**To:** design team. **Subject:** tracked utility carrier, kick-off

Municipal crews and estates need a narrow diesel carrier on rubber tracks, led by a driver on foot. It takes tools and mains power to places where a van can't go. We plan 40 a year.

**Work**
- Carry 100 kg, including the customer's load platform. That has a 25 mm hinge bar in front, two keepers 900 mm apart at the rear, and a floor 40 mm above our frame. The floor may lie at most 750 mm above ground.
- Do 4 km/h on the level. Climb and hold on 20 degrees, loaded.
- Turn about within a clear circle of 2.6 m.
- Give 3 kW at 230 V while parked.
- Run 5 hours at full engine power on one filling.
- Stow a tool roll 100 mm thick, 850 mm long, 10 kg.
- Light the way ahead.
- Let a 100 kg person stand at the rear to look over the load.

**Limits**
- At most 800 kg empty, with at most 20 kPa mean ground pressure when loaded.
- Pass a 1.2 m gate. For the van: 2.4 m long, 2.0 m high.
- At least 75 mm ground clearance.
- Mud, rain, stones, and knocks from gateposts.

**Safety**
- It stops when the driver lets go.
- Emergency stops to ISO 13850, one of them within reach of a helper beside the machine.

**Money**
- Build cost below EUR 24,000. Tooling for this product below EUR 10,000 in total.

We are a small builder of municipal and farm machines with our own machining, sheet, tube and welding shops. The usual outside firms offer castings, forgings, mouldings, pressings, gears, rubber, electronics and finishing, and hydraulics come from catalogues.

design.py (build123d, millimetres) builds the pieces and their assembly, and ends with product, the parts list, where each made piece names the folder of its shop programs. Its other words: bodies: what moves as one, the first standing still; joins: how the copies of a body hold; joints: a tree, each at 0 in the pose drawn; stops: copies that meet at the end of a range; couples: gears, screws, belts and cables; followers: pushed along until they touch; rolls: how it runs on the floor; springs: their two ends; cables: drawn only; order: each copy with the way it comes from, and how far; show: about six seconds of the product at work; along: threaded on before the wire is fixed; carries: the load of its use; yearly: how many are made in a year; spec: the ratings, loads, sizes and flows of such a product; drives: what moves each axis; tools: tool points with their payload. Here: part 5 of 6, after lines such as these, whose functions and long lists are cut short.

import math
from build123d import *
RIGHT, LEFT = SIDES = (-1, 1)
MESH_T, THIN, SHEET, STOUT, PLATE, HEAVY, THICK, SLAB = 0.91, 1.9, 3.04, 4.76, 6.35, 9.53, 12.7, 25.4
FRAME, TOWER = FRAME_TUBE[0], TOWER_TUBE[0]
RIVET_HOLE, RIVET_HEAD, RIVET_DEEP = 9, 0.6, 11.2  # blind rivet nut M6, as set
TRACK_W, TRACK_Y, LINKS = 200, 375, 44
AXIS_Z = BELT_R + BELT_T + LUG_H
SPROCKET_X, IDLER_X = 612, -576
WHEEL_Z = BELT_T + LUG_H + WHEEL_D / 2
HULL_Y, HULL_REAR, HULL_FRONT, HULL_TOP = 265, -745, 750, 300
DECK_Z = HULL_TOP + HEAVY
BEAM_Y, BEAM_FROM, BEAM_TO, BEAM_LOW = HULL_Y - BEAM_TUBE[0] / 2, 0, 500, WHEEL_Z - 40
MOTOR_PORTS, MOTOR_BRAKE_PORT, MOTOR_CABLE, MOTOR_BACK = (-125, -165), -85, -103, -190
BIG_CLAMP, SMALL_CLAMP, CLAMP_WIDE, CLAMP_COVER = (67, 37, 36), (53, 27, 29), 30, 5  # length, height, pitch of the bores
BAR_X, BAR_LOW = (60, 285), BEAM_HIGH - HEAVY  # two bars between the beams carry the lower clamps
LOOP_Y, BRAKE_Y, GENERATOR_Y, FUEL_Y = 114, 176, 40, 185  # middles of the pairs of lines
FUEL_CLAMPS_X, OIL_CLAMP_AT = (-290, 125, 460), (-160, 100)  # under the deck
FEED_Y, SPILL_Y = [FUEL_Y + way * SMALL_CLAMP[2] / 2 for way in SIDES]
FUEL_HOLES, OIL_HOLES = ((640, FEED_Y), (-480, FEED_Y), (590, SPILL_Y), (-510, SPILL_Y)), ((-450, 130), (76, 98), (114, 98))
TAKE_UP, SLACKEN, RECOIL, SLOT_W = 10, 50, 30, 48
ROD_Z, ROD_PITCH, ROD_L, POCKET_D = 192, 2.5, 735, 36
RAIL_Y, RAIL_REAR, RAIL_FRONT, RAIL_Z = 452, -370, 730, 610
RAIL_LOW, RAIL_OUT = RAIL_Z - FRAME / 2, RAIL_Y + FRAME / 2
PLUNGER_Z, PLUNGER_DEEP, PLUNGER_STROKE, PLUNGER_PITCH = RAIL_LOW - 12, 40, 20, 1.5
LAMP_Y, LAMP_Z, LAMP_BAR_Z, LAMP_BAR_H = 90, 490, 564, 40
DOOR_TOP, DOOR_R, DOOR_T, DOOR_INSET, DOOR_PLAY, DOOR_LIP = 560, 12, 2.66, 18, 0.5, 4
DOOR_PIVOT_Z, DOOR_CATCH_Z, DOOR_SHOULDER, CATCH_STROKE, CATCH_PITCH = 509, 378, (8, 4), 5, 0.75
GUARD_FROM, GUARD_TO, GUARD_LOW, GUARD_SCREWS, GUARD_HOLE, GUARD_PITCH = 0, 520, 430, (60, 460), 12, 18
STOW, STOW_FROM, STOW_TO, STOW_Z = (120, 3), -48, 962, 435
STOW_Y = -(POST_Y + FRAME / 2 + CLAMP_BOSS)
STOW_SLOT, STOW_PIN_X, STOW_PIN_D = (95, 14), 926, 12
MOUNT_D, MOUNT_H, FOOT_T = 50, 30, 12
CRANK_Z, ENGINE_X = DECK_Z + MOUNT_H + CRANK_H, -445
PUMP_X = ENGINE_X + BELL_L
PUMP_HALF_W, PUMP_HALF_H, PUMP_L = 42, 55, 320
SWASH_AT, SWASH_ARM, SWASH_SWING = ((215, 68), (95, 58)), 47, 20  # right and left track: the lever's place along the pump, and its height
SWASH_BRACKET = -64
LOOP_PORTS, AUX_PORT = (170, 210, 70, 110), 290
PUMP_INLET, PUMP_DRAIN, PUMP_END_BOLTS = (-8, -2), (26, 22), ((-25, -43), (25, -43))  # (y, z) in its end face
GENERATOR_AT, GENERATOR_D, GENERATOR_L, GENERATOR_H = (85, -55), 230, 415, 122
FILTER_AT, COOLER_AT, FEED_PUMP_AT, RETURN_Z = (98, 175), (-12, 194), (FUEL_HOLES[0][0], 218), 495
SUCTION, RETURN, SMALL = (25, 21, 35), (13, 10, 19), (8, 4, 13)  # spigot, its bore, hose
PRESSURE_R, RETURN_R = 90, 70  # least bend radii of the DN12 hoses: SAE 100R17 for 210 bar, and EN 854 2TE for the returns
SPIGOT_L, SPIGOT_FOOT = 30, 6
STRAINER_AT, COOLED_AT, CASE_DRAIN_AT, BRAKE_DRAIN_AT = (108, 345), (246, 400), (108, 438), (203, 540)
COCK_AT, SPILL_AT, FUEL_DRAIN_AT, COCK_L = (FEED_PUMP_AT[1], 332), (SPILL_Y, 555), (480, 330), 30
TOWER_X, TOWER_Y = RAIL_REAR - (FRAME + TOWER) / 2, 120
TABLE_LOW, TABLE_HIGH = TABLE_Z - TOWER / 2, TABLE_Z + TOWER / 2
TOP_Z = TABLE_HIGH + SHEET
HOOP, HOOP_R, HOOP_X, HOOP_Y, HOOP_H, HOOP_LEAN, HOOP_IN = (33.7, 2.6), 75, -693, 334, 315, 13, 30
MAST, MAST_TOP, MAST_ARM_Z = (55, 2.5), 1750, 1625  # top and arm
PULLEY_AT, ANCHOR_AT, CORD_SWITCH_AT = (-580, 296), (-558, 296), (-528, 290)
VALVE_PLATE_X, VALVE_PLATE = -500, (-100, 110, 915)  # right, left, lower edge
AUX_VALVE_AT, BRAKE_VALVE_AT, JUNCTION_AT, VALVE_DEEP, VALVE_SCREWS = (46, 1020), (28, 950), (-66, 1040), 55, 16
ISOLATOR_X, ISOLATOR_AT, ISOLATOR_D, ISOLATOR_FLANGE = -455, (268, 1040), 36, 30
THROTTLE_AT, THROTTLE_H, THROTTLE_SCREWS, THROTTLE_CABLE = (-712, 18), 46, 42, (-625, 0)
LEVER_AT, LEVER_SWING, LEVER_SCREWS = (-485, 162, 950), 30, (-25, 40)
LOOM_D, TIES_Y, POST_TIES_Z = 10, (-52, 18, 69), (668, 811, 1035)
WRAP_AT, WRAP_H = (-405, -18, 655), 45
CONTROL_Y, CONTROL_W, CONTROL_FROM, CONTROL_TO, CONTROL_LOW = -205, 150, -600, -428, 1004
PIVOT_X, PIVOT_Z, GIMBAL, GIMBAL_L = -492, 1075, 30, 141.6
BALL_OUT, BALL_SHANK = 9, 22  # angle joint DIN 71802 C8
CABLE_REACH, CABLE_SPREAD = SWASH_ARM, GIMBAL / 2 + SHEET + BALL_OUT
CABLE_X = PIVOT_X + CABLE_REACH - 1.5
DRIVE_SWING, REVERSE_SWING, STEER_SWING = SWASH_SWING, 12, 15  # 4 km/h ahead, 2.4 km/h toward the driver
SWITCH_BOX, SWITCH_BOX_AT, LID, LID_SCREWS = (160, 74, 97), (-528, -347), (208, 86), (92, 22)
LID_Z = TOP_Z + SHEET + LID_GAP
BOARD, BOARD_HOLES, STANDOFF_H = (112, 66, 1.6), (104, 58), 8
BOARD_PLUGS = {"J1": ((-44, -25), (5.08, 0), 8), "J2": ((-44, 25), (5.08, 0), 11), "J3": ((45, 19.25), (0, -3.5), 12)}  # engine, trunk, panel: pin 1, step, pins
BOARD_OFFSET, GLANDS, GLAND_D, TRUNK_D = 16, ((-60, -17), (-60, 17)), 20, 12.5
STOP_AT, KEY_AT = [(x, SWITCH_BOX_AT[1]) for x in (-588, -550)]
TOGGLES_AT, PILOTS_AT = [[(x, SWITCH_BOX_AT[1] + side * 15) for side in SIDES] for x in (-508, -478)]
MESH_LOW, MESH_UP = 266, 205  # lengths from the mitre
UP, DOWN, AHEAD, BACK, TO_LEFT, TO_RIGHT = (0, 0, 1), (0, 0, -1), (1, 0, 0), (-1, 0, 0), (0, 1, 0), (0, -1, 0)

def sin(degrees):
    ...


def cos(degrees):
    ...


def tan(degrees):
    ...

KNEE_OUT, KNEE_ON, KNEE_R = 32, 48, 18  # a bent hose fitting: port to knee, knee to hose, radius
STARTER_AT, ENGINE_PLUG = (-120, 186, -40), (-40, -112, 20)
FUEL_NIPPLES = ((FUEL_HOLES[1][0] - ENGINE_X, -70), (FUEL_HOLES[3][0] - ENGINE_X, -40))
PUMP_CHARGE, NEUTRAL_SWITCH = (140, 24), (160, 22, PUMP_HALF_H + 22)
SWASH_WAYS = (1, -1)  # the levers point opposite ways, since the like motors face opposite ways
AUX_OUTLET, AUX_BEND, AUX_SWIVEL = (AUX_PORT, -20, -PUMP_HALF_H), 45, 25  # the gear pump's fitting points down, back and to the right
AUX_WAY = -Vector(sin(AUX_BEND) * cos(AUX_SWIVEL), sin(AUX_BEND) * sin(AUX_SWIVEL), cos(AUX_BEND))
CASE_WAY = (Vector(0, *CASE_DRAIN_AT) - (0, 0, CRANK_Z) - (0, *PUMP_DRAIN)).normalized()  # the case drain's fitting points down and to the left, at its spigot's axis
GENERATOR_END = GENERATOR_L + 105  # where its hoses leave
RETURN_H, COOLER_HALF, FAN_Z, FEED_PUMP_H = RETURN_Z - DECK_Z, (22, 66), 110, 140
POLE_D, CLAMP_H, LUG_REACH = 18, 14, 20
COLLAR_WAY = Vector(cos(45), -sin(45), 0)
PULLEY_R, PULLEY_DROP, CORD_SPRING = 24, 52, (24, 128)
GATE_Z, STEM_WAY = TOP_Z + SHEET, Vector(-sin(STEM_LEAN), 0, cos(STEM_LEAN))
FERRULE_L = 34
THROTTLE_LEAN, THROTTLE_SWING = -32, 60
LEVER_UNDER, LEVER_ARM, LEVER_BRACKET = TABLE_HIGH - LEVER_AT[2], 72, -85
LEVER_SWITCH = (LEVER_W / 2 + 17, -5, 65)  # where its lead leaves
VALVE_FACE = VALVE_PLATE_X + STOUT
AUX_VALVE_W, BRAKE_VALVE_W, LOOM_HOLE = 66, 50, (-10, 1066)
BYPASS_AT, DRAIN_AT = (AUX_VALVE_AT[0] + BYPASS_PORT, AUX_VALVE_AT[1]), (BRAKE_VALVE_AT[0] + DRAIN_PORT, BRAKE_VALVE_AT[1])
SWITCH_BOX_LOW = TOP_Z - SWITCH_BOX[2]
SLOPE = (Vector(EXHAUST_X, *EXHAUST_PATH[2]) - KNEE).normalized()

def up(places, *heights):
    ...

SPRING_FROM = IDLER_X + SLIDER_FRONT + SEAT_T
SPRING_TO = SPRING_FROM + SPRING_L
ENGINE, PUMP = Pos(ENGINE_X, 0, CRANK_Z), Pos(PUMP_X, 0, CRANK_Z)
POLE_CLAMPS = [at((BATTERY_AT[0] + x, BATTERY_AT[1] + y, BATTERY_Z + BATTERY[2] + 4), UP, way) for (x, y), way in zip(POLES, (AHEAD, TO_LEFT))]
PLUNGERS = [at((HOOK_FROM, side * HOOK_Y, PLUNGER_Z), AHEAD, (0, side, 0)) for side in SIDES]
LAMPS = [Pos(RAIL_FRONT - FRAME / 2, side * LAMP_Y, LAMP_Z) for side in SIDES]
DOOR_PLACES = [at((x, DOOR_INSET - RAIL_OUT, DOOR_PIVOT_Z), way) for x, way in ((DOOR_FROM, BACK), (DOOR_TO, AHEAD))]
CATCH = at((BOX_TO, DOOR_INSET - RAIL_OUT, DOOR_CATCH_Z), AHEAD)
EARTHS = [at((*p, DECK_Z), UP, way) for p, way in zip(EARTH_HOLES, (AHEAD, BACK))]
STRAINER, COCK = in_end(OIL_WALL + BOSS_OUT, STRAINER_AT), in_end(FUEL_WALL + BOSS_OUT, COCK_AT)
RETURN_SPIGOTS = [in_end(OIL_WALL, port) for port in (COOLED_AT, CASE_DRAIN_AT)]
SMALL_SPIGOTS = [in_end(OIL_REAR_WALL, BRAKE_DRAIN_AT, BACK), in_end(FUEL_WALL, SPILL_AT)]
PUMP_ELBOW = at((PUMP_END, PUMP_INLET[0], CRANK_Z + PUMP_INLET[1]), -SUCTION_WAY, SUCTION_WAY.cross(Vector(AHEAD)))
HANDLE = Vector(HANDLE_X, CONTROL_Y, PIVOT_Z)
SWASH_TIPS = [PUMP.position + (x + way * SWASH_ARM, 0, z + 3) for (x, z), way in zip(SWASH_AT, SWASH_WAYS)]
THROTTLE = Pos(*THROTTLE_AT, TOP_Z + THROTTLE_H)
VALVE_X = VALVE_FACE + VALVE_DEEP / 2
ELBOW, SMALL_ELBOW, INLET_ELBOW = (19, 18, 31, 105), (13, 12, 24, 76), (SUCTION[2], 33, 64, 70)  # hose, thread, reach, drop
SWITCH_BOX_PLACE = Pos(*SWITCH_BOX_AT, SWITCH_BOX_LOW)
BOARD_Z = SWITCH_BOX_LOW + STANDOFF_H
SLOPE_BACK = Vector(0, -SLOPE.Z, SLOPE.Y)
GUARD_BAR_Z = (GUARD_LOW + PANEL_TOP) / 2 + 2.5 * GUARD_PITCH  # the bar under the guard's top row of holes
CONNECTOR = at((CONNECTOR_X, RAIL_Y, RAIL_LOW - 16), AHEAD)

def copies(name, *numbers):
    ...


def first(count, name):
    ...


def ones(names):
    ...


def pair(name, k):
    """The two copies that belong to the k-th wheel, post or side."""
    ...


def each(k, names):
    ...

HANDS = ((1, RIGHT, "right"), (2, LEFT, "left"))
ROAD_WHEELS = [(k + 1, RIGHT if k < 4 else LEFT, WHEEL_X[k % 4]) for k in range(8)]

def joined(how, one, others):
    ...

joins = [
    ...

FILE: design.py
    *joined("weld", "Front rail-1", ones("Right rail, Left rail") + first(2, "Front post") + first(2, "Platform hook")),
    *joined("weld", "Rear rail-1", ones("Right rail, Left rail") + first(2, "Latch plate")),
    *joined("weld", "Lamp bar-1", first(2, "Front post")),
    *joined("weld", "Bumper-1", first(2, "Bumper stay") + first(2, "Corner eye")),
    ["Rail arm-1", "Right rail-1", "weld"], ["Rail arm-2", "Left rail-1", "weld"],
    *joined("weld", "Box shell-1", first(2, "Box end")), ["Stowage tube-1", "Stowage floor-1", "weld"],
    *joined("clamp", "Stowage tube-1", first(2, "Pipe clamp")), ["Linch pin-1", "Retaining pin-1", "snap"], *joined("clamp", "Battery-1", ones("Plus clamp, Minus clamp")),
    ["Battery pad-1", "Battery strap-1", "glue"], *joined("weld", "Front plate-1", copies("Screw lug", 11, 12, 13, 14)), *joined("weld", "Rear rail-1", first(2, "Rail sleeve")),
    ["Rail block-1", "Left rail-1", "weld"], ["Mast ring-1", "Mast-1", "weld"], *joined("weld", "Table top-1", first(4, "Weld nut")), ["Weld nut-5", "Table side-1", "weld"],
    *joined("snap", "Deck-1", first(3, "Oil grommet") + first(4, "Fuel grommet") + ones("Rear trim, Front trim")),
    *joined("tie", "Tower post-2", first(3, "Post tie")), *joined("tie", "Rear rail-1", pair("Rail tie", 1)), *joined("tie", "Front rail-1", pair("Rail tie", 2)), *joined("tie", "Bay guard-1", first(3, "Guard tie")),
    *joined("weld", "Switch box rim-1", ["Switch box-1"] + first(2, "Switch box side")), ["Lid gasket-1", "Switch lid-1", "glue"], *joined("press", "Control box-1", first(2, "Pivot bush")),
    *joined("weld", "Table front-1", first(2, "Tower post") + first(2, "Table side") + ["Table top-1"]),
    *joined("weld", "Table top-1", first(2, "Table side") + first(2, "Table rail") + ones("Hoop, Mast post, Valve plate")),
    *joined("weld", "Mast post-1", ones("Mast tie") + ["Outrigger-3"]), ["Mast tie-1", "Tower post-2", "weld"],
    *[[f"Outrigger-{k}", f"Foot plate-{4 + k}", "weld"] for k in (1, 2, 3)],
    *joined("weld", "Mast-1", first(2, "Mast collar") + ["Mast arm-1"]), ["Mast plug-1", "Mast-1", "press"],
    *joined("tie", "Table front-1", first(3, "Cable tie")), ["Table grommet-1", "Table top-1", "snap"], ["Plate grommet-1", "Valve plate-1", "snap"],
    ["Control box-1", "Control box front-1", "weld"], *joined("weld", "Switch box-1", first(2, "Switch box side")), *joined("press", "Switch box-1", first(4, "Standoff")),
    *joined("weld", "Handle hub-1", ["Handle stem-1"] + first(2, "Cable arm")), ["Handle stem-1", "Handle bar-1", "weld"], *joined("press", "Handle bar-1", first(2, "Handle plug")),
    *joined("weld", "Exhaust pipe-1", ones("Exhaust flange, Exhaust hanger") + first(4, "Guard spacer")),
    *joined("weld", "Lower guard-1", pair("Guard spacer", 1)), *joined("weld", "Upper guard-1", pair("Guard spacer", 2)),
    *joined("weld", "Fuel tank shell-1", ["Filler neck-1"]), *joined("weld", "Fuel tank port end-1", ["Drain boss-3", "Small spigot-2"]), ["Drain boss-2", "Fuel tank side-1", "weld"],
    *joined("weld", "Oil tank shell-1", ["Tank boss-1"] + first(2, "Return spigot")), *joined("weld", "Oil tank port side-1", copies("Tank boss", 2, 3) + ["Drain boss-1"]), ["Small spigot-1", "Oil tank end-1", "weld"],
    *[[f"{size} cuff-{k}", f"{size} spigot-{k}", "clamp"] for size in ("Return", "Small") for k in (1, 2)], ["Small cuff-3", "Fuel cock-1", "clamp"], ["Suction cuff-1", "Strainer-1", "clamp"],
]
FUEL_WALLS, OIL_SIDES = ones("Fuel tank end, Fuel tank port end, Fuel tank side, Fuel tank shell, Fuel tank floor"), ones("Oil tank side, Oil tank port side")
joins += [join for n in (2, 3, 4) for join in joined("weld", FUEL_WALLS[n], FUEL_WALLS[:n])]
joins += [join for wall in ones("Oil tank end, Oil tank shell") for join in joined("weld", wall, OIL_SIDES + ones("Oil tank floor, Oil tank lid"))]
joins += [join for wall in OIL_SIDES for join in joined("weld", wall, ones("Oil tank floor, Oil tank lid, Oil tank baffle"))]
RIVETED = ["Right rail"] * 3 + ["Left rail"] * 3 + ["Right rail"] * 5 + ["Left rail"] * 2 + ["Box door"] * 2
joins += [[f"Rivet nut-{k}", wall, "crimp"] for k, wall in enumerate([f"{name}-1" for name in RIVETED] + first(2, "Front post") + ["Back post-1"], 1)]  # each is upset behind its wall
for k, _, _ in HANDS:
    joins += joined("weld", f"Track beam-{k}", copies("Cross member", 2, 3) + first(2, "Clamp bar") + each(k, "Idler guide, Hull side, Motor plate") + pair("Axle sleeve", 2 * k))
    joins += joined("weld", f"Idler guide-{k}", first(2, "Cross member") + pair("Axle sleeve", 2 * k - 1))
    joins += joined("weld", f"Idler guide-{k}", ["Rear plate-1", f"Hull side-{k}"]) + joined("weld", f"Motor plate-{k}", ["Front plate-1"])
    joins += joined("weld", f"Lashing ring-{k}", [f"Step side-{k}"]) + joined("weld", f"Middle post-{k}", each(k, "Rail arm, Foot plate"))
    joins += joined("weld", f"Bumper pad-{k}", each(k, "Front post, Bumper stay, Bumper brace")) + joined("weld", f"Bumper stay-{k}", [f"Bumper brace-{k}"])
    joins += joined("weld", f"Tower post-{k}", [f"Foot plate-{2 + k}"]) + joined("weld", f"Back post-{k}", [f"Outrigger-{k}", "Table rail-1"])
    joins += joined("weld", f"Idler guide-{k}", copies("Screw lug", *range(5 * k - 4, 5 * k - 1))) + joined("weld", f"Track beam-{k}", copies("Screw lug", 5 * k - 1, 5 * k))
    joins += [[f"Middle post-{k}", f"Frame sleeve-{k}", "weld"], [f"Front post-{k}", f"Frame sleeve-{2 + k}", "weld"], [f"Tower post-{k}", f"Tower sleeve-{k}", "weld"]]
    joins += joined("weld", f"Hoop foot-{k}", first(2, "Table rail") + ["Hoop-1"])
    joins += joined("weld", f"Table side-{k}", first(2, "Table rail") + [f"Table grip-{k}"])
for k in range(1, 11):
    hub = f"Wheel hub-{k}" if k <= 8 else f"Idler-{k - 8}"
    joins += joined("press", hub, pair("Bearing outer ring", k) + each(k, "Lip seal, Hub cap")) + joined("snap", hub, [f"Circlip-{k}"])
    joins += joined("weld", hub, pair("Wheel dish", k) if k <= 8 else [])


def hinge(name, on, moves, point, axis, **more):
    return {"name": name, "type": "hinge", "on": on, "moves": moves, "at": list(point), "axis": list(axis), **more}


def slide(name, on, moves, point, axis, travel, **more):
    return hinge(name, on, moves, point, axis, range=list(travel), **more) | {"type": "slide"}


ROD_TURN = 360 / ROD_PITCH
DOOR_EDGE = Vector(DOOR_INSET + RIVET_HEAD + SHEET, RAIL_LOW - DOOR_PIVOT_Z)  # the rail strip's edge, from the door's pivot
DOOR_SWING = 180 - math.degrees(math.atan(DOOR_EDGE.X / DOOR_EDGE.Y) + math.asin(DOOR_INSET / DOOR_EDGE.length))

joints = [
    *[hinge(f"{hand} track", "chassis", f"{hand} sprocket", (SPROCKET_X, side * TRACK_Y, AXIS_Z), TO_LEFT) for _, side, hand in HANDS],
    *[slide(f"{hand} tension", "chassis", f"{hand} tension rod", (HULL_REAR, side * BEAM_Y, ROD_Z), AHEAD, (-TAKE_UP, SLACKEN)) for _, side, hand in HANDS],
    *[hinge(f"{hand} tension screw", f"{hand} tension rod", f"{hand} adjusting nut", (HULL_REAR, side * BEAM_Y, ROD_Z), AHEAD, range=[-ROD_TURN * SLACKEN, ROD_TURN * TAKE_UP],
            holds_by=each(k, "Adjusting nut, Spring plate")) | {"type": "screw", "pitch": ROD_PITCH} for k, side, hand in HANDS],
    *[slide(f"{hand} recoil", f"{hand} tension rod", f"{hand} slider", (IDLER_X, side * BEAM_Y, ROD_Z), AHEAD, (0, RECOIL)) for _, side, hand in HANDS],
    *[hinge(f"{hand} idler", f"{hand} slider", f"{hand} idler", (IDLER_X, side * TRACK_Y, AXIS_Z), TO_LEFT) for _, side, hand in HANDS],
    *[hinge(f"road wheel {k}", "chassis", f"road wheel {k}", (x, side * TRACK_Y, WHEEL_Z), TO_LEFT) for k, side, x in ROAD_WHEELS],
    # Oil carries the engine's power to the tracks, so no couple links them. Latches and switches are drawn shut or off
    hinge("engine", "chassis", "crankshaft", (ENGINE_X, 0, CRANK_Z), AHEAD),
    hinge("drive", "chassis", "gimbal", (PIVOT_X, CONTROL_Y, PIVOT_Z), TO_LEFT, range=[-REVERSE_SWING, DRIVE_SWING], holds_by="hand"),
    hinge("steer", "gimbal", "T-handle", HANDLE, AHEAD, range=[-STEER_SWING, STEER_SWING], holds_by="hand"),
    *[hinge(f"{hand} swash", "chassis", f"{hand} swash lever", (PUMP_X + SWASH_AT[k - 1][0], 0, CRANK_Z + SWASH_AT[k - 1][1]), (0, 0, SWASH_WAYS[k - 1]), range=[-SWASH_SWING, SWASH_SWING])
      for k, _, hand in HANDS],
    hinge("throttle", "chassis", "throttle lever", THROTTLE.position, TO_LEFT, range=[0, THROTTLE_SWING], holds_by=ones("Throttle, Throttle lever")),
    hinge("parking brake", "chassis", "hand lever", LEVER_AT, TO_RIGHT, range=[0, LEVER_SWING], holds_by=ones("Lever quadrant, Hand lever")),
    *[slide(f"{hand} plunger", "chassis", f"{hand} plunger", PLUNGERS[k - 1].position, AHEAD, (0, PLUNGER_STROKE), holds_by=each(k, "Plunger body, Plunger")) for k, _, hand in HANDS],
    slide("door catch", "chassis", "door catch", CATCH.position, AHEAD, (0, CATCH_STROKE), holds_by=ones("Catch body, Catch pin")),
    hinge("door", "chassis", "door", DOOR_PLACES[0].position, BACK, range=[0, DOOR_SWING], after={"door catch": CATCH_STROKE}, holds_by="hand"),
    hinge("retaining pin", "chassis", "retaining pin", (STOW_PIN_X, STOW_Y, STOW_Z), TO_LEFT, slack=True),  # it pulls out once the linch pin is off
]
stops = [
    *[{"joint": f"{hand} tension", "at": end, "between": [f"Slider bush-{2 * k}", f"Idler guide-{k}"]} for k, _, hand in HANDS for end in (-TAKE_UP, SLACKEN)],
    *[{"joint": f"{hand} recoil", "at": end, "between": between} for k, _, hand in HANDS
      for end, between in ((0, each(k, "Spring seat, Tension nut")), (RECOIL, each(k, "Slider, Jam nut")))],
    *[{"joint": f"{hand} plunger", "at": end, "between": each(k, "Plunger, Plunger body")} for k, _, hand in HANDS for end in (0, PLUNGER_STROKE)],
    *[{"joint": "door catch", "at": end, "between": ones("Catch pin, Catch body")} for end in (0, CATCH_STROKE)],
    {"joint": "door", "at": 0, "between": ones("Box door, Box shell")}, {"joint": "door", "at": DOOR_SWING, "between": ones("Box door, Rail strip")},
    *[{"joint": "drive", "at": end, "between": ["Handle stem-1", "Gate half-1"]} for end in (-REVERSE_SWING, DRIVE_SWING)],
    *[{"joint": "steer", "at": -side * STEER_SWING, "between": ["Handle stem-1", f"Gate half-{k}"]} for k, side, _ in HANDS],
    *[{"joint": "throttle", "at": end, "between": ones("Throttle lever, Throttle")} for end in (0, THROTTLE_SWING)],
    {"joint": "parking brake", "at": 0, "between": ones("Hand lever, Lever quadrant")}, {"joint": "parking brake", "at": LEVER_SWING, "between": ones("Hand lever, Table top")},
]
couples = [
    *[{"follows": f"{hand} idler", "drive": f"{hand} track", "between": each(k, "Idler, Sprocket"), "belt": f"Track-{k}"} for k, _, hand in HANDS],
    *[{"follows": f"road wheel {k}", "drive": "right track" if side == RIGHT else "left track", "between": [f"Wheel dish-{2 * k}", f"Sprocket-{1 + (side == LEFT)}"],
       "belt": f"Track-{1 + (side == LEFT)}"} for k, side, _ in ROAD_WHEELS],
    *[{"follows": f"{hand} swash", "drive": "drive", "ratio": CABLE_REACH / SWASH_ARM, "cable": True} for _, _, hand in HANDS],
]
# The track's pull draws each rod forward, until its nut bears on the plate
followers = [{"joint": f"{hand} tension", "between": each(k, "Adjusting nut, Spring plate"), "toward": 1} for k, _, hand in HANDS]
springs = [{"copy": f"Recoil spring-{k}", "from": [f"{hand} slider", [SPRING_FROM, side * BEAM_Y, ROD_Z]], "to": [f"{hand} tension rod", [SPRING_TO, side * BEAM_Y, ROD_Z]]}
           for k, side, hand in HANDS]


def route(d, finish, *corners, start="chassis", end="chassis", radius=None):
    """A hose or cable along straight runs, bent at each corner to a radius, or else to a little over three diameters."""
    points = [Vector(c) for c in corners]
    ways = [(b - a).normalized() for a, b in zip(points, points[1:])]
    through = [[start, points[0], ways[0]]]
    for corner, into, onward in zip(points[1:], ways, ways[1:]):
        reach = (radius or 3.1 * d) * tan(into.get_angle(onward) / 2)
        through += [["chassis", corner - into * reach, into], ["chassis", corner + onward * reach, onward]]
    through.append([end, points[-1], ways[-1]])
    return {"d": d, "finish": finish, "through": [[body, [round(v, 1) for v in point], [round(v, 3) for v in way]] for body, point, way in through]}


HOSE, LOOM, RED, SLEEVE, WIRE, EARTH = "black rubber", "black plastic", "#a82020 plastic", "#8b8d8c plastic", "steel", "#7d9a2e plastic"
LUGS = [(place * Pos(23.5, 0, 3.75)).position for place in EARTHS]
PORT_Z, MOTOR_HOSE_X = CRANK_Z - PUMP_HALF_H - 46, SPROCKET_X - 90
HOSE_LANE, BRAKE_LANE = BAR_LOW - BIG_CLAMP[1] / 2, BAR_LOW - SMALL_CLAMP[1] / 2  # heights under the clamp bars
OIL_LANE, FUEL_LANE, DIP = HULL_TOP - BIG_CLAMP[1] / 2, HULL_TOP - SMALL_CLAMP[1] / 2, 238  # under the deck, and where a hose turns up through it
BYPASS_DIP = HULL_TOP - 3 - RETURN_R  # the bypass hose is straight where it enters its grommets
PRESSURE_Y, BACK_FLOW_Y = [GENERATOR_Y + way * BIG_CLAMP[2] / 2 for way in SIDES]
HIGH_Y = [OIL_CLAMP_AT[1] + way * BIG_CLAMP[2] / 2 for way in SIDES]  # pressure and bypass
BIG_DROP, SMALL_DROP = (-402, 82), (-424, 76)  # beside the bell housing
WRAPPED = [Vector(WRAP_AT) + (0, way * RETURN[2] / 2, 0) for way in SIDES]
PUSH_PULL_R, BOWDEN_R = 70, 40
GENERATOR_PORT = Vector(GENERATOR_AT[0] + GENERATOR_END, GENERATOR_AT[1], DECK_Z + MOUNT_H + GENERATOR_H)
GENERATOR_BOW, GENERATOR_RISE = 145, GENERATOR_PORT.X + 35  # its pressure hose bows forward, and slants back through the front window
AUX_MOUTH = PUMP.position + AUX_OUTLET - (0, 0, KNEE_OUT) + AUX_WAY * KNEE_ON
ELBOW_Y, ELBOW_Z = [AUX_VALVE_AT[0] + side * (AUX_VALVE_W / 2 + ELBOW[2]) for side in SIDES], AUX_VALVE_AT[1] - ELBOW[3]
CHARGE_Y, CHARGE_X = BRAKE_VALVE_AT[0] + BRAKE_VALVE_W / 2 + SMALL_ELBOW[2], PUMP_X + PUMP_CHARGE[0]
INLET, COOLED, CASE_DRAIN, DRAIN, FUEL_BACK, FUEL_OUT = [place.position for place in up([STRAINER, *RETURN_SPIGOTS, *SMALL_SPIGOTS, *up([COCK], COCK_L)], SPIGOT_L)]  # the spigots' mouths
SUCTION_END, CASE_KNEE = (PUMP_ELBOW * Pos(0, INLET_ELBOW[2], -INLET_ELBOW[3])).position, PUMP.position + (PUMP_L + KNEE_OUT, *PUMP_DRAIN)
FILTER_PORT_Z = RETURN_Z - 68
TANK_PORT_X = VALVE_FACE - 46
FEED, SPILL = [(ENGINE_X + x, CRANK_Z + z) for x, z in FUEL_NIPPLES]
PLUS, MINUS = [place.position + (0, 0, CLAMP_H / 2) for place in POLE_CLAMPS]
STUD_X, STUD_Y, STUD_Z = ISOLATOR_X - 58, [ISOLATOR_AT[0] + side * 10 for side in SIDES], ISOLATOR_AT[1]
STARTER, PLUG = ENGINE.position + STARTER_AT + (7, 0, 6), ENGINE.position + ENGINE_PLUG + (0, -18, 0)
GLAND_X, GLAND_Y, GLAND_TOP = SWITCH_BOX_AT[0] + GLANDS[0][0], [SWITCH_BOX_AT[1] + y for _, y in GLANDS], SWITCH_BOX_LOW + 9
JUNCTION = Vector(VALVE_PLATE_X - 20, *JUNCTION_AT)
POST_LOOM_Y, UNDER_RAIL_Z, GUARD_LOOM_Y = TOWER_Y - (TOWER + LOOM_D) / 2, RAIL_LOW - LOOM_D / 2, RAIL_OUT - SHEET - LOOM_D / 2 - 0.1
FRONT_LOOM_X, LEFT_LOOM_Y, LOOM_END_Y = RAIL_FRONT - (FRAME + LOOM_D) / 2, RAIL_Y - (FRAME + LOOM_D) / 2, 240


def plug_pin(plug, pin):
    """Where a core enters its header."""
    (x, y), (dx, dy), _ = BOARD_PLUGS[plug]
    return SWITCH_BOX_PLACE.position + (BOARD_OFFSET + x + dx * (pin - 1), y + dy * (pin - 1), STANDOFF_H + BOARD[2] + (12 if dx else 10))


# Oil: each pump drives its wheel motor in a closed loop, relieved at 140 bar. The gear pump (14.4 l/min) drives the generator through its valve, or circulates while that is off;
#   both ways return through filter and cooler. Gear pump and charge pump draw 21.6 l/min through the strainer at 1 m/s. The pump's case and the brake valve each drain straight to the tank.
#   Charge pressure opens the spring brakes through their valve. The hand lever pulls on the motors' parking brakes.
# Diesel: tank -> cock -> filter and feed pump -> injection pump -> spill back to the tank.
# Supply: one 12 V rail. Battery 44 Ah -> 250 A fuse -> isolator -> starter, 25 mm2, 200 A when cranking; the engine's alternator charges it with 14 A; earth returns through the engine.
#   Engine loom to J1: battery plus through the engine's 30 A fuse, earth, stop solenoid 1.5 A and starter solenoid 8 A in 2.5 mm2; oil pressure switch and charge lamp in 0.75 mm2.
#   Trunk from J2 to the junction box: earth, RUN (cooler fan 2.5 A, feed pump 1 A) and two lamps 9.2 A in 2.5 mm2; cord, lever and neutral switches and the valves in 0.75 mm2.
#   The bay loom takes lamps, fan, feed pump and neutral switch on from there. Panel leads to J3, 0.75 mm2: key switch, stop button, two toggles, two pilot lamps.
#   Control circuit, fuse F3, 5 A: stop button -> cord switch -> key. Both stops latch until they are reset by hand, and both cut the starter too.
#   Key at run: coil of K1, which feeds stop solenoid, fan and feed pump (fuse F1, 20 A); lamp toggle and K3 (fuse F2, 15 A); and the lever switch.
#   Lever off -> neutral switch, out of neutral -> brake valve 1.3 A. So the spring brakes close when the T-handle is let go, when the lever is set, and at every stop.
#   Lever set -> toggle -> generator valve 1.7 A. So the generator runs only on a parked machine, and never shares the engine with the tracks. Its 230 V has its own breaker and sockets.
#   Key at start -> neutral switch, in neutral -> K2 -> starter solenoid.
#   Engine and generator stand on rubber, so each has an earth strap to a bolt of its own on bare metal.
cables = []
for k, side, hand in HANDS:
    for x, port, way in zip(LOOP_PORTS[2 * k - 2:2 * k], MOTOR_PORTS, (1, -1)):
        x, lane, y = PUMP_X + x, side * (LOOP_Y + way * BIG_CLAMP[2] / 2), side * (HULL_Y + port)
        cables.append(route(19, HOSE, (x, 0, PORT_Z), (x, 0, HOSE_LANE), (x + abs(lane), lane, HOSE_LANE), (370, lane, HOSE_LANE), (460, y, AXIS_Z), (MOTOR_HOSE_X, y, AXIS_Z), radius=PRESSURE_R))
    top = Vector(VALVE_FACE + VALVE_DEEP - 14, BRAKE_VALVE_AT[0] + 11 * side, BRAKE_VALVE_AT[1] - 57)
    lane, y = side * (BRAKE_Y + SMALL_CLAMP[2] / 2), side * (HULL_Y + MOTOR_BRAKE_PORT)
    cables.append(route(10, HOSE, top, (top.X, top.Y, 690), (SMALL_DROP[0], side * SMALL_DROP[1], 610), (SMALL_DROP[0], side * SMALL_DROP[1], 455), (-412, side * 14, 380),
                        (-412, side * 14, BRAKE_LANE), (-300, lane, BRAKE_LANE), (400, lane, BRAKE_LANE), (470, y, AXIS_Z), (MOTOR_HOSE_X, y, AXIS_Z)))
    # push-pull cable and its wire, from the T-handle's other side: leaning right slows the right track
    top, tip = Vector(CABLE_X, CONTROL_Y - side * CABLE_SPREAD, CONTROL_LOW - FERRULE_L), SWASH_TIPS[k - 1]
    drop, lane = ((-150, -178), (-243, -243))[k - 1]
    run = [(top.X, top.Y, 900), (-440, drop, 700), (-440, drop, tip.Z), (tip.X, lane, tip.Z)]
    cables.append(route(7, ("#6f93b5 plastic", SLEEVE)[k - 1], top, *run, tip + (0, SWASH_BRACKET - SHEET - FERRULE_L, 0), radius=PUSH_PULL_R))
    cables.append(route(3, WIRE, (top.X, top.Y, PIVOT_Z - BALL_SHANK), *run, tip - (0, 7, 0), start="T-handle", end=f"{hand} swash lever", radius=PUSH_PULL_R))
    cables[-1]["through"].insert(1, ["gimbal", [top.X, top.Y, PIVOT_Z - GIMBAL], list(DOWN)])
    # parking brake cable from the hand lever
    x, y, drop = LEVER_AT[0] + LEVER_ARM, LEVER_AT[1] + 8 * side, -372 - 4 * side
    lane, socket = side * (BRAKE_Y - SMALL_CLAMP[2] / 2), side * (HULL_Y + MOTOR_CABLE)
    cables.append(route(2.5, WIRE, (x, y, LEVER_AT[2]), (x, y, LEVER_AT[2] + LEVER_BRACKET), start="hand lever"))
    cables.append(route(6, LOOM, (x, y, LEVER_AT[2] + LEVER_BRACKET), (x, y, 540), (drop, y, 460), (drop, y, 372), (drop, side * 16, 372), (drop, side * 16, BRAKE_LANE),
                        (-280, lane, BRAKE_LANE), (400, lane, BRAKE_LANE), (470, socket, AXIS_Z), (SPROCKET_X - 48, socket, AXIS_Z), radius=BOWDEN_R))
    # lamp lead
    x, y, z = FRONT_LOOM_X, side * LAMP_Y, RAIL_Z + 2.5 * side
    cables.append(route(5, LOOM, (x, LOOM_END_Y, z), (x, y + 24, z), (670, y, z), (670, y, LAMP_Z + 20), (LAMPS[0].position.X + 3, y, LAMP_Z + 20)))
cables += [
    # oil
    route(SUCTION[2], HOSE, INLET, (SUCTION_END.X, INLET.Y, INLET.Z), SUCTION_END),
    route(13, HOSE, (TANK_PORT_X, *DRAIN_AT), (-582, *DRAIN_AT), (-582, DRAIN.Y, DRAIN_AT[1]), (-582, DRAIN.Y, 880), (-420, DRAIN.Y, 765), (-420, DRAIN.Y, DRAIN.Z), DRAIN),
    route(19, HOSE, CASE_KNEE + CASE_WAY * KNEE_ON, (CASE_KNEE.X, *CASE_DRAIN_AT), CASE_DRAIN, radius=RETURN_R),
    route(19, HOSE, AUX_MOUTH, AUX_MOUTH + AUX_WAY * 58, (BIG_DROP[0], -56, 342), (BIG_DROP[0], -BIG_DROP[1], 470), (BIG_DROP[0], -BIG_DROP[1], 555),
          WRAPPED[0] - (0, 0, 30), WRAPPED[0] + (0, 0, 75), (VALVE_X, ELBOW_Y[0], 860), (VALVE_X, ELBOW_Y[0], ELBOW_Z), radius=PRESSURE_R),
    route(19, HOSE, (VALVE_X, ELBOW_Y[1], ELBOW_Z), (VALVE_X, ELBOW_Y[1], 860), WRAPPED[1] + (0, 0, 85), WRAPPED[1] - (0, 0, 45), (*BIG_DROP, 545), (*BIG_DROP, 470), (BIG_DROP[0], 38, 390),
          (BIG_DROP[0], 38, DIP), (-285, HIGH_Y[0], DIP), (-220, HIGH_Y[0], OIL_LANE), (-110, HIGH_Y[0], OIL_LANE), (10, PRESSURE_Y, HOSE_LANE), (400, PRESSURE_Y, HOSE_LANE),
          (550, GENERATOR_PORT.Y - 22, DIP), (GENERATOR_RISE, GENERATOR_PORT.Y - 22, DIP), GENERATOR_PORT + (GENERATOR_BOW, -22, 0), GENERATOR_PORT + (0, -22, 0), radius=PRESSURE_R),
    route(19, HOSE, GENERATOR_PORT + (0, 22, 0), GENERATOR_PORT + (RETURN_R, 22, 0), (GENERATOR_PORT.X + RETURN_R, GENERATOR_PORT.Y + 22, DIP), (570, GENERATOR_PORT.Y + 22, DIP), (420, BACK_FLOW_Y, HOSE_LANE),
          (OIL_HOLES[2][0], BACK_FLOW_Y, HOSE_LANE), (*OIL_HOLES[2], 280), (*OIL_HOLES[2], FILTER_PORT_Z), radius=RETURN_R),
    route(19, HOSE, (TANK_PORT_X, *BYPASS_AT), (-612, *BYPASS_AT), (-612, 225, BYPASS_AT[1]), (-612, 225, 860), (OIL_HOLES[0][0], 225, 740), (*OIL_HOLES[0], 600), (*OIL_HOLES[0], BYPASS_DIP),
          (-330, HIGH_Y[1], BYPASS_DIP), (-230, HIGH_Y[1], OIL_LANE), (-110, HIGH_Y[1], OIL_LANE), (-20, OIL_HOLES[1][1], BYPASS_DIP), (*OIL_HOLES[1], BYPASS_DIP), (*OIL_HOLES[1], FILTER_PORT_Z), radius=RETURN_R),
    route(19, HOSE, (FILTER_AT[0] - 50, FILTER_AT[1], RETURN_Z), (COOLER_AT[0] + COOLER_HALF[0] + 18, FILTER_AT[1], RETURN_Z)),
    route(19, HOSE, (COOLER_AT[0] - COOLER_HALF[0] - 10, *COOLED_AT), COOLED),
    route(10, HOSE, (CHARGE_X, PUMP_CHARGE[1], PORT_Z + 10), (CHARGE_X, PUMP_CHARGE[1], 345), (-340, PUMP_CHARGE[1], 345), (SMALL_DROP[0], 94, 345), (SMALL_DROP[0], 94, 640),
          (VALVE_X, CHARGE_Y, 740), (VALVE_X, CHARGE_Y, BRAKE_VALVE_AT[1] - SMALL_ELBOW[3])),
    # diesel
    route(13, HOSE, FUEL_OUT, (FEED_PUMP_AT[0] - 44, *COCK_AT)),
    *[route(13, HOSE, *start, (*front, DIP + 16), (front[0] - 55, y, DIP + 16), (FUEL_CLAMPS_X[-1] + 30, y, FUEL_LANE), (FUEL_CLAMPS_X[0] - 40, y, FUEL_LANE), (rear[0] + 70, y, DIP + 16), (*rear, DIP + 16),
            (*rear, z), (rear[0], 126, z))
      for start, front, rear, y, z in (([(*FUEL_HOLES[0], DECK_Z + FEED_PUMP_H - 30)], *FUEL_HOLES[:2], FEED_Y, FEED[1]), ([FUEL_BACK, (*FUEL_HOLES[2], FUEL_BACK.Z)], *FUEL_HOLES[2:], SPILL_Y, SPILL[1]))],
    # throttle cable and trip cord
    route(6, SLEEVE, THROTTLE.position + (30, 0, -8), (THROTTLE_CABLE[0] - 46, THROTTLE_AT[1], TOP_Z + 38), (*THROTTLE_CABLE, TOP_Z + 38), (*THROTTLE_CABLE, 985), (-560, -116, 960), (-470, -116, 926), (-462, -200, 878),
          (-456, -280, 835), (-428, -300, 780), (-428, -260, 705), (-428, -215, 660), (-428, -70, 680), (ENGINE_X - 40, -70, 640), (ENGINE_X - 40, -70, CRANK_Z + 112), radius=BOWDEN_R),
    route(3, RED, (*ANCHOR_AT, TOP_Z + 36 + CORD_SPRING[1]), (PULLEY_AT[0] - PULLEY_R, PULLEY_AT[1], MAST_ARM_Z - PULLEY_DROP)),
    route(3, RED, (PULLEY_AT[0] + PULLEY_R, PULLEY_AT[1], MAST_ARM_Z - PULLEY_DROP), (*CORD_SWITCH_AT, TABLE_HIGH + 26)),
    # starter circuit
    route(9, RED, PLUS - (LUG_REACH, 0, 0), PLUS - (48, 0, 0), (PLUS.X - 48, PLUS.Y, 425), (PLUS.X - 39, 245, 425), (-545, STUD_Y[0], 560), (-545, STUD_Y[0], STUD_Z), (STUD_X, STUD_Y[0], STUD_Z)),
    route(9, RED, (STUD_X, STUD_Y[1], STUD_Z), (-575, STUD_Y[1], STUD_Z), (-575, STUD_Y[1], 640), STARTER + (0, 0, 90), STARTER),
    route(9, LOOM, MINUS - (0, LUG_REACH, 0), MINUS - (0, 52, -6), (-440, MINUS.Y - 52, MINUS.Z + 6), (-520, MINUS.Y - 52, 480), (-520, -112, 480)),
    # earth straps
    route(6, EARTH, LUGS[0], LUGS[0] + (20, 0, 0), LUGS[0] + (20, 0, 56), (GENERATOR_AT[0], LUGS[0].Y, LUGS[0].Z + 56)),
    route(6, EARTH, LUGS[1], LUGS[1] - (20, 0, 0), LUGS[1] + (-20, 0, 86), (LUGS[1].X - 20, -112, LUGS[1].Z + 86)),
    # looms
    route(TRUNK_D, LOOM, PLUG, (PLUG.X, -275, PLUG.Z), (PLUG.X, -275, 880), (-500, GLAND_Y[0], 948), (GLAND_X, GLAND_Y[0], 948), (GLAND_X, GLAND_Y[0], GLAND_TOP)),
    route(TRUNK_D, LOOM, (GLAND_X, GLAND_Y[1], GLAND_TOP), (GLAND_X, GLAND_Y[1], 950), (-632, -262, 950), (-632, -220, JUNCTION.Z), (-632, JUNCTION.Y - 12, JUNCTION.Z), JUNCTION - (20, 12, 0)),
    route(LOOM_D, LOOM, JUNCTION + (40, 0, 0), (TOWER_X, *JUNCTION_AT), (TOWER_X, 0, TABLE_LOW - LOOM_D / 2), (TOWER_X, POST_LOOM_Y, TABLE_LOW - LOOM_D / 2), (TOWER_X, POST_LOOM_Y, UNDER_RAIL_Z),
          (-358, POST_LOOM_Y, 544), (RAIL_REAR, 180, UNDER_RAIL_Z), (RAIL_REAR, RAIL_Y, UNDER_RAIL_Z), (-220, RAIL_Y, 562), CONNECTOR.position - (40, 0, 0), CONNECTOR.position + (40, 0, 0),
          (10, GUARD_LOOM_Y, GUARD_BAR_Z), (GUARD_TO + 10, GUARD_LOOM_Y, GUARD_BAR_Z), (570, LEFT_LOOM_Y, GUARD_BAR_Z), (610, LEFT_LOOM_Y, RAIL_Z), (FRONT_LOOM_X, LEFT_LOOM_Y, RAIL_Z), (FRONT_LOOM_X, LOOM_END_Y, RAIL_Z)),
    route(5, LOOM, JUNCTION + (-4, 28, 29), (JUNCTION.X - 4, LOOM_HOLE[0], JUNCTION.Z + 29), (VALVE_X, LOOM_HOLE[0], JUNCTION.Z + 29), (VALVE_X, AUX_VALVE_AT[0] - 19, JUNCTION.Z + 29)),
    route(5, LOOM, JUNCTION + (0, 28, 23), (JUNCTION.X, LOOM_HOLE[0], JUNCTION.Z + 23), (-427, LOOM_HOLE[0], JUNCTION.Z + 23), (-427, BRAKE_VALVE_AT[0], 1000), (-427, BRAKE_VALVE_AT[0], BRAKE_VALVE_AT[1] + 16)),
    route(5, LOOM, JUNCTION + (-20, 16, 30), JUNCTION + (-90, 16, 30), (JUNCTION.X - 90, CORD_SWITCH_AT[1], JUNCTION.Z + 30), (CORD_SWITCH_AT[0] - 15, CORD_SWITCH_AT[1], JUNCTION.Z + 30)),
    route(5, LOOM, JUNCTION + (-10, 28, 16), JUNCTION + (-10, 44, 16), (-556, 0, 1085), (-556, 136, 1085), (LEVER_AT[0] + LEVER_SWITCH[0], 136, 1085), Vector(LEVER_AT) + LEVER_SWITCH - (0, 21, 0), Vector(LEVER_AT) + LEVER_SWITCH),
    route(5, LOOM, (-362, POST_LOOM_Y + 8, 556), (RAIL_REAR, 40, UNDER_RAIL_Z), (RAIL_REAR, -100, UNDER_RAIL_Z), (-320, -100, 590), (-250, NEUTRAL_SWITCH[1], 590), PUMP.position + NEUTRAL_SWITCH + (-30, 0, -4),
          PUMP.position + NEUTRAL_SWITCH + (-10, 0, -4)),
    route(5, LOOM, (26, GUARD_LOOM_Y, GUARD_BAR_Z), (26, GUARD_LOOM_Y - 18, DECK_Z + FAN_Z), (26, COOLER_AT[1] + 50, DECK_Z + FAN_Z)),
    route(5, LOOM, (FRONT_LOOM_X, LOOM_END_Y, RAIL_Z), (FRONT_LOOM_X, FEED_PUMP_AT[1], RAIL_Z), (FRONT_LOOM_X - 4, FEED_PUMP_AT[1], DECK_Z + FEED_PUMP_H), (FEED_PUMP_AT[0] + 20, FEED_PUMP_AT[1], DECK_Z + FEED_PUMP_H)),
]
THICK_CORES = {"J1": (1, 2, 3, 4, 7, 8), "J2": (1, 2, 3, 4)}  # 2.5 mm2, 2.9 across; 0.75 mm2 is 1.9 across
for plug, y in zip(("J1", "J2"), GLAND_Y):  # the cores of both looms, from the glands to their plugs
    count = BOARD_PLUGS[plug][2]
    for n in range(count):
        pin, core, z = plug_pin(plug, n + 1), Vector(GLAND_X + 4.2 * cos(360 * n / count), y + 4.2 * sin(360 * n / count), GLAND_TOP), BOARD_Z + 24 + 2.2 * n
        cables.append(route(2.9 if n + 1 in THICK_CORES[plug] else 1.9, (LOOM, RED)[n > 1], core, (core.X, core.Y, z), (pin.X, pin.Y, z), pin))
PANEL_LEADS = [(KEY_AT, 40, (3, 5, 6)), (STOP_AT, 40, (12, 1)), (TOGGLES_AT[0], 20, (8, 7)), (TOGGLES_AT[1], 20, (4, 2)), (PILOTS_AT[0], 26 - SHEET, (9, 11)), (PILOTS_AT[1], 26 - SHEET, (9, 10))]
for (x, y), deep, pins in PANEL_LEADS:  # each lead lies in a loop, so that the lid lifts 150 clear of the box
    for n, number in enumerate(pins):
        pin, lug, high, low = plug_pin("J3", number), Vector(x, y + 2.5 - 2.5 * n, LID_Z - deep), LID_Z - 47, BOARD_Z + 34
        fore, aft = SWITCH_BOX_AT[0] + 72, SWITCH_BOX_AT[0] - 72
        turns = [(aft, lug.Y, high), (aft, pin.Y, low)] if x > SWITCH_BOX_AT[0] else [(fore, lug.Y, high), (fore, pin.Y, high - 13), (aft, pin.Y, high - 13), (aft, pin.Y, high - 26)]
        cables.append(route(1.9, LOOM, lug, (x, lug.Y, high), *turns, (pin.X, pin.Y, turns[-1][2]), pin))


def put(names, way=UP, travel=60, **more):
    return {"put": names if isinstance(names, list) else [names], "from": [round(v, 4) for v in way], "travel": travel, **more}


def one_by_one(names, way=UP, travel=25):
    return [put(name, way, travel) for name in names]


def swing(names, *path):
    return {"put": names if isinstance(names, list) else [names], "path": [list(move) for move in path]}


def group(name, base, *steps):
    return {"group": name, "steps": [{"put": base if isinstance(base, list) else [base]}, *steps]}


def out(side):
    return (0, side, 0)


def wheel_steps(k, side, base, *welds):
    """A hub takes its bearings and seal from inboard, goes on its axle and is closed."""
    rings = [each(n, "Bearing inner ring, Bearing outer ring") for n in (2 * k, 2 * k - 1)]
    inboard = out(-side)
    return [group(f"wheel {k}", base, *welds, put(rings[0], inboard, 100), put(f"Bearing spacer-{k}", inboard, 90), put(rings[1], inboard, 40), put(f"Circlip-{k}", inboard, 20), put(f"Lip seal-{k}", inboard, 15)),
            put(f"@wheel {k}", out(side), 130), put(f"Wheel washer-{k}", out(side), 40), put(f"Wheel nut-{k}", out(side), 40), put(f"Hub cap-{k}", out(side), 20)]


def ferrule_steps(k, way):
    """A cable's end comes that way with its outer nut on, and takes the inner one behind its wall."""
    back = -Vector(way)
    return [group(f"ferrule {k}", f"Cable ferrule-{k}", put(f"Ferrule nut-{2 * k}", back, 20)), put(f"@ferrule {k}", way, 20), put(f"Ferrule nut-{2 * k - 1}", back, 14)]


def span(name, low, high):
    return copies(name, *range(low, high + 1))


order = [{"put": first(3, "Cross member")}]
for k, side, _ in HANDS:  # chassis
    order += [put(f"Track beam-{k}", out(side)), put(f"Idler guide-{k}", out(side)), put(span("Axle sleeve", 4 * k - 3, 4 * k), out(side), 80), put(f"Hull side-{k}"), put(f"Motor plate-{k}", AHEAD)]
order += [put(span("Screw lug", 1, 10), DOWN), put(first(2, "Clamp bar"), UP, 100), put("Front plate-1", AHEAD, 270), put(span("Screw lug", 11, 14), BACK, 20), put("Rear plate-1", BACK), put("Deck-1"),
          put("Step bar-1", BACK), put(first(2, "Step side"), BACK), put("Step bar-2", BACK), put("Step tread-1"), put(first(2, "Lashing ring")),
          put("Type plate-1", AHEAD), put(first(2, "Type plate screw"), AHEAD, 20), put(first(3, "Oil grommet") + first(4, "Fuel grommet"), UP, 16), put(ones("Rear trim, Front trim"), UP, 16),
          put(first(6, "Oil clamp") + first(4, "Brake clamp"), DOWN, 220), *[swing(clamp, (0, 0, -20), (0, -30, 0), (0, 0, -220)) for clamp in first(3, "Fuel clamp")],
          put(first(6, "Oil clamp bolt") + first(7, "Small clamp bolt"), DOWN, 220)]  # closed round their hoses
for k, side, _ in ROAD_WHEELS:
    order += [put(f"Stub axle-{k}", out(side), 110), put(f"Axle washer-{k}", out(-side), 40), put(f"Axle nut-{k}", out(-side), 40)]
    order += wheel_steps(k, side, f"Wheel hub-{k}", put(f"Wheel dish-{2 * k - 1}", out(-side), 80), put(f"Wheel dish-{2 * k}", out(side), 80))
for k, side, _ in HANDS:  # tensioners and track drives
    order += [group(f"cage {k}", f"Tension rod-{k}", put(f"Rod guide-{k}", AHEAD, 50), put(f"Tension nut-{2 + k}", AHEAD, 30), put(f"Recoil spring-{k}", BACK, 700),
                    put(f"Spring seat-{k}", BACK, 440), put(f"Tension nut-{k}", BACK, 430), put(f"Jam nut-{k}", BACK, 410), put(f"Slider-{k}", BACK, 430)),
              put(f"@cage {k}", BACK, 910), put(pair("Grease nipple", k), out(side), 20), put(f"Slider bush-{2 * k - 1}", out(-side), 20), put(f"Slider bush-{2 * k}", out(side), 20),
              put(f"Stub axle-{8 + k}", out(side), 110), put(f"Axle washer-{8 + k}", out(-side), 40), put(f"Axle nut-{8 + k}", out(-side), 40),
              *wheel_steps(8 + k, side, f"Idler-{k}"),
              put(f"Spring plate-{k}", BACK, 110), put(pair("Spring plate bolt", k), BACK, 30), put(f"Adjusting nut-{k}", BACK, 90),
              put(each(k, "Wheel motor, Motor shaft"), out(side), 210), put(copies("Motor bolt", *range(4 * k - 3, 4 * k + 1)), out(side), 40),
              *[swing(end, (-90, 0, 0), (0, 0, -150)) for end in pair("Motor hose end", k) + [f"Brake hose end-{k}"]],
              put(f"Sprocket-{k}", out(side)), put(f"Sprocket washer-{k}", out(side), 20), put(f"Lock washer-{k}", out(side), 20),
              put(f"Sprocket bolt-{k}", out(side), 40),
              {"put": [f"Track-{k}"], "in_place": "wound"}]  # levered on while the idler is screwed forward
order += [
    put(first(9, "Rubber mount"), UP, 40), *one_by_one(first(4, "Mount nut"), DOWN), *[swing(nut, (0, 0, -22), (-110, 0, 0), (0, 0, -220)) for nut in span("Mount nut", 5, 9)],
    put("Belly plate-1", DOWN, 30), put(first(10, "Belly bolt"), DOWN, 20),
    # bay
    put(first(2, "Earth lug"), UP, 10), put(first(2, "Earth bolt"), UP, 20), put("Generator-1", UP, 100), *one_by_one(copies("Mount bolt", 5, 6, 7, 8)),
    group("fuel tank", "Fuel tank floor-1", put(ones("Fuel tank end, Fuel tank port end")), put("Fuel tank side-1", TO_LEFT), put("Fuel tank shell-1", UP, 340), put("Filler neck-1"),
          put(["Drain boss-3", "Small spigot-2"], AHEAD, 20), put("Drain boss-2", TO_LEFT, 20), put("Drain plug-2", TO_LEFT, 20), put(ones("Filler cap, Filler knob"), UP, 30)),
    put("@fuel tank", UP, 350), *one_by_one(span("Deck bolt", 11, 14)), put("Fuel cock-1", AHEAD, 12), put("Small cuff-3", AHEAD, 24),
    put("Oil cooler-1"), *one_by_one(first(2, "Deck bolt")), put("Oil filter-1"), put("Feed pump-1"), *one_by_one(span("Deck bolt", 3, 6)),

    group("oil tank", "Oil tank floor-1", put("Oil tank side-1", TO_RIGHT), put("Oil tank port side-1", TO_LEFT), put("Oil tank baffle-1", UP, 330), put("Oil tank end-1", BACK), put("Oil tank shell-1", AHEAD, 100),
          put("Oil tank lid-1"), put(["Tank boss-1"] + first(2, "Return spigot"), AHEAD, 20), put("Small spigot-1", BACK, 20), put(copies("Tank boss", 2, 3) + ["Drain boss-1"], TO_LEFT, 20),
          put("Strainer-1", AHEAD, 230), put(ones("Oil filler, Oil plug"), TO_LEFT, 20), put(ones("Sight glass, Drain plug"), TO_LEFT, 20)),
    put("@oil tank", UP, 350), *one_by_one(span("Deck bolt", 7, 10)),
    put("Battery tray-1"), put("Battery-1", UP, 200), group("strap", "Battery strap-1", put("Battery pad-1", DOWN, 190)), put("@strap", UP, 200),
    put(ones("Plus clamp, Main fuse"), UP, 25), put("Minus clamp-1", UP, 25), *one_by_one(copies("Deck bolt", 15, 16)),
    # load frame
    group("load frame", "Front rail-1", put("Right rail-1", TO_RIGHT), put("Left rail-1", TO_LEFT), put("Rear rail-1", BACK), put(first(2, "Front post"), DOWN), put(first(2, "Rail arm")),
          put(first(2, "Middle post"), DOWN), put(first(2, "Foot plate"), DOWN), put(first(2, "Bumper pad"), AHEAD), put(first(2, "Bumper stay"), AHEAD), put(first(2, "Bumper brace"), DOWN),
          put("Bumper-1", AHEAD), put(first(2, "Corner eye")), put(first(2, "Platform hook"), DOWN), put("Lamp bar-1", BACK), put(first(2, "Latch plate"), BACK),
          put(first(2, "Rail sleeve"), BACK, 45), put(first(4, "Frame sleeve"), TO_RIGHT, 45), put("Rail block-1"), put(copies("Rivet nut", 16, 17), AHEAD, 15), put(first(2, "Post screw"), AHEAD, 20),
          put(span("Rivet nut", 1, 3), TO_RIGHT, 15), put(span("Rivet nut", 4, 6), TO_LEFT, 15), put(span("Rivet nut", 7, 13), DOWN, 15),
          *[put(each(k, "Plunger body, Plunger, Plunger grip"), BACK, 80) for k in (1, 2)],
          put(each(1, "Hook latch, Latch lever"), BACK), put(each(2, "Hook latch, Latch lever"), BACK), put(first(4, "Latch screw"), AHEAD, 20),
          group("stowage", "Stowage tube-1", put("Stowage floor-1", BACK), put("Pipe clamp-1", BACK, 80), put("Pipe clamp-2", AHEAD, 260)),
          put("@stowage", TO_RIGHT), put(first(2, "Clamp bolt"), TO_LEFT),
          put("Retaining pin-1", TO_RIGHT, 150, turn={"at": [STOW_PIN_X, STOW_Y, STOW_Z], "axis": list(TO_LEFT), "angle": 90}), put("Linch pin-1", UP, 110),
          *[put(each(k, "Work lamp, Lamp reflector, Lamp lens"), AHEAD) for k in (1, 2)], put(first(2, "Lamp bolt"), BACK, 20),
          group("side box", "Box shell-1", put("Box end-1", BACK), put("Box end-2", AHEAD)), put("@side box", TO_RIGHT, 130), *one_by_one(copies("Panel screw", 4, 5), DOWN),
          group("door", "Box door-1", put("Rivet nut-14", BACK, 15), put("Rivet nut-15", AHEAD, 15)),
          put("@door", TO_RIGHT), put("Door screw-1", BACK, 20), put("Door screw-2", AHEAD, 20), put(ones("Catch body, Catch pin"), AHEAD, 12),
          put("Side panel-1", TO_RIGHT), put("Bay guard-1", TO_LEFT), *one_by_one(copies("Panel screw", 1, 2, 3, 6, 7), DOWN),
          *[step for k, side, _ in HANDS for step in (put(f"Rail strip-{k}", out(side)), put(copies("Strip washer", *range(3 * k - 2, 3 * k + 1)), out(side), 20),
                                                      put(copies("Strip screw", *range(3 * k - 2, 3 * k + 1)), out(side), 20))]),
    put("@load frame", UP, 450), *one_by_one(first(4, "Foot bolt")), put(first(4, "Pad bolt"), AHEAD, 30),
    # tower with its controls
    group("tower", "Table front-1", put(first(2, "Table side"), BACK), put(first(2, "Table rail")), put("Table top-1"), put(first(2, "Table grip"), BACK), put(first(2, "Tower post"), DOWN),
          put(first(2, "Back post"), DOWN), put("Mast post-1", DOWN, 200), put("Mast tie-1", BACK), put(first(3, "Outrigger"), DOWN), put(copies("Foot plate", 3, 4, 5, 6, 7), DOWN),
          put(first(2, "Tower sleeve"), BACK, 35), put(first(2, "Hoop foot"), DOWN), put("Hoop-1", (sin(HOOP_LEAN), 0, cos(HOOP_LEAN))), put("Valve plate-1", DOWN),
          put(first(4, "Weld nut"), DOWN, 20), put("Weld nut-5", TO_RIGHT, 20), put("Table peg-1", TO_RIGHT, 20),
          put("Rivet nut-18", AHEAD, 15), put("Exhaust buffer-1", AHEAD, 25), put("Plate grommet-1", AHEAD, 12), put("Table grommet-1", UP, 12),
          group("T-handle", "Handle hub-1", put(first(2, "Cable arm"), DOWN), put("Handle stem-1"), put("Handle bar-1", STEM_WAY), put("Handle plug-1", TO_RIGHT, 20), put("Handle plug-2", TO_LEFT, 20),
                put("Gimbal bar-1"), put("Steering pin-1", BACK, 70), put("Cable joint-1", TO_RIGHT, 15), put("Cable joint-2", TO_LEFT, 15), put("Joint nut-1", TO_LEFT, 9), put("Joint nut-2", TO_RIGHT, 9)),
          group("control box", "Control box-1", put("Control box front-1", AHEAD), put("Pivot bush-1", TO_LEFT, 10), put("Pivot bush-2", TO_RIGHT, 10),
                *ferrule_steps(1, DOWN), *ferrule_steps(2, DOWN),
                put("@T-handle", UP, 100), put("Trunnion screw-1", TO_RIGHT, 30), put("Trunnion screw-2", TO_LEFT, 30)),
          put("@control box", UP, 170), put("Gate half-1", TO_RIGHT, 30), put("Gate half-2", TO_LEFT, 30), put(first(4, "Control screw"), UP, 25),
          put(ones("Throttle, Throttle lever")), swing(ones("Lever quadrant, Hand lever, Lever switch"), (-52, 0, 0), (0, 0, -210)), put(first(2, "Lever screw"), UP, 20),
          put("Isolator bracket-1", DOWN), *one_by_one(first(6, "Table screw"), UP, 20), put("Cord spring-1", UP, 20), *one_by_one(first(7, "Table nut") + copies("Table nut", 10, 11), DOWN, 14),
          *[swing(nut, (0, 0, -60), (100, 0, 0)) for nut in copies("Table nut", 8, 9)],
          group("generator valve", "Generator valve-1", put("Hose elbow-1", TO_RIGHT, 20), put("Hose elbow-2", TO_LEFT, 20)), group("brake valve", "Brake valve-1", put("Brake elbow-1", TO_LEFT, 20)),
          put("Junction box-1", BACK), put(copies("Valve screw", 5, 6), AHEAD, 20), put("@generator valve", DOWN, 200), put("@brake valve", AHEAD, 10), put(first(4, "Valve screw"), BACK, 20),
          put(ones("Bypass hose end, Drain hose end"), BACK, 20),
          put(ones("Isolator, Isolator key"), AHEAD, 70), put("Isolator nut-1", BACK, 70),
          put("Cord switch-1", DOWN, 40), put("Switch nut-3", UP, 30),
          group("switch box", "Switch box-1", put("Switch box side-1", TO_RIGHT), put("Switch box side-2", TO_LEFT), put("Switch box rim-1"), put(first(4, "Standoff"), DOWN, 20), put(first(2, "Cable gland"), DOWN, 20),
                put(first(2, "Gland nut"), UP, 20), put("Relay board-1", UP, 100), put(first(4, "Board screw"), UP, 20)),
          group("switch lid", "Switch lid-1", put("Lid gasket-1", DOWN, 10), put(ones("Stop button, Stop button head"), UP, 30), put("Key switch-1", UP, 30), put(first(2, "Contact block"), DOWN, 20),
                put(first(2, "Toggle switch"), DOWN, 40), put(first(2, "Pilot lamp"), UP, 30), put(first(2, "Switch nut"), UP, 30), put(copies("Switch nut", 4, 5), DOWN, 30)),
          put("@switch box", UP, 130), put(first(4, "Lid washer"), UP, 10), put("@switch lid", UP, 50), put(first(4, "Lid screw"), UP, 25)),
    swing("@tower", (-14, 0, 0), (0, 0, 400)), *one_by_one(copies("Foot bolt", *range(5, 15))), *one_by_one(first(2, "Rail bolt"), BACK, 55),
    # the power unit slides in from the rear
    group("power unit", ones("Engine, Engine cowl, Engine silencer, Crankshaft"), put("Jaw coupling-1", AHEAD), put("Bell housing-1", AHEAD, 100), put(first(4, "Bell bolt"), AHEAD, 110),
          put(ones("Tandem pump, Pump shaft") + first(2, "Swash lever"), AHEAD), put(first(2, "Pump bolt"), AHEAD, 32),
          put("Pump bracket-1", AHEAD), put(first(2, "Bracket washer"), AHEAD, 10), put(first(2, "Bracket bolt"), AHEAD, 25)),
    swing("@power unit", (0, 0, 2), (-1050, 0, 0)), *one_by_one(first(2, "Mount bolt")),
    *[swing(f"Mount bolt-{2 + k}", (0, 0, 22), (60, 0, 0), (0, side * 420, 0)) for k, side, _ in HANDS],
    put("Bracket washer-3", UP, 20), put("Pump mount bolt-1", UP, 20), put("Inlet elbow-1", AHEAD, 14), *ferrule_steps(3, TO_RIGHT), *ferrule_steps(4, TO_RIGHT),
    put(["Suction cuff-1"] + first(2, "Return cuff") + ["Small cuff-2"], AHEAD, 24), put("Small cuff-1", BACK, 24),
    {"put": first(3, "Cable tie") + first(3, "Post tie") + first(4, "Rail tie") + first(3, "Guard tie"), "in_place": "tied"}, {"put": ["Hose sleeve-1"], "in_place": "wound"}, put("Loom connector-1", DOWN),
    group("mast", "Mast-1", put("Mast collar-2", DOWN, 170), put("Mast collar-1", DOWN, 80), put("Mast arm-1", UP, 140), put("Mast ring-1", AHEAD, 20),
          put(first(2, "Collar screw"), COLLAR_WAY, 10), put("Mast plug-1", UP, 20), put("Cord pulley-1", DOWN, 20)),
    put("@mast", UP, 200), put(first(2, "Mast bolt"), TO_RIGHT, 20),
    # exhaust
    group("exhaust", "Exhaust pipe-1", put("Exhaust flange-1", DOWN, 20), put("Exhaust hanger-1", TO_LEFT, 40),
          group("lower guard", "Lower guard-1", *one_by_one(pair("Guard spacer", 1), DOWN, MESH_LOW)), put("@lower guard", TO_RIGHT, 80),
          group("upper guard", "Upper guard-1", *one_by_one(pair("Guard spacer", 2), SLOPE, MESH_UP)), put("@upper guard", SLOPE_BACK, 80)),
    put("Exhaust gasket-1", UP, 20), swing("@exhaust", (0, 0, 50), (0, -400, 0)), *one_by_one(first(2, "Exhaust washer"), UP, 30), *one_by_one(first(2, "Exhaust bolt"), UP, 30), put("Hanger screw-1", AHEAD, 20),
]

PAYLOAD_KG = 100
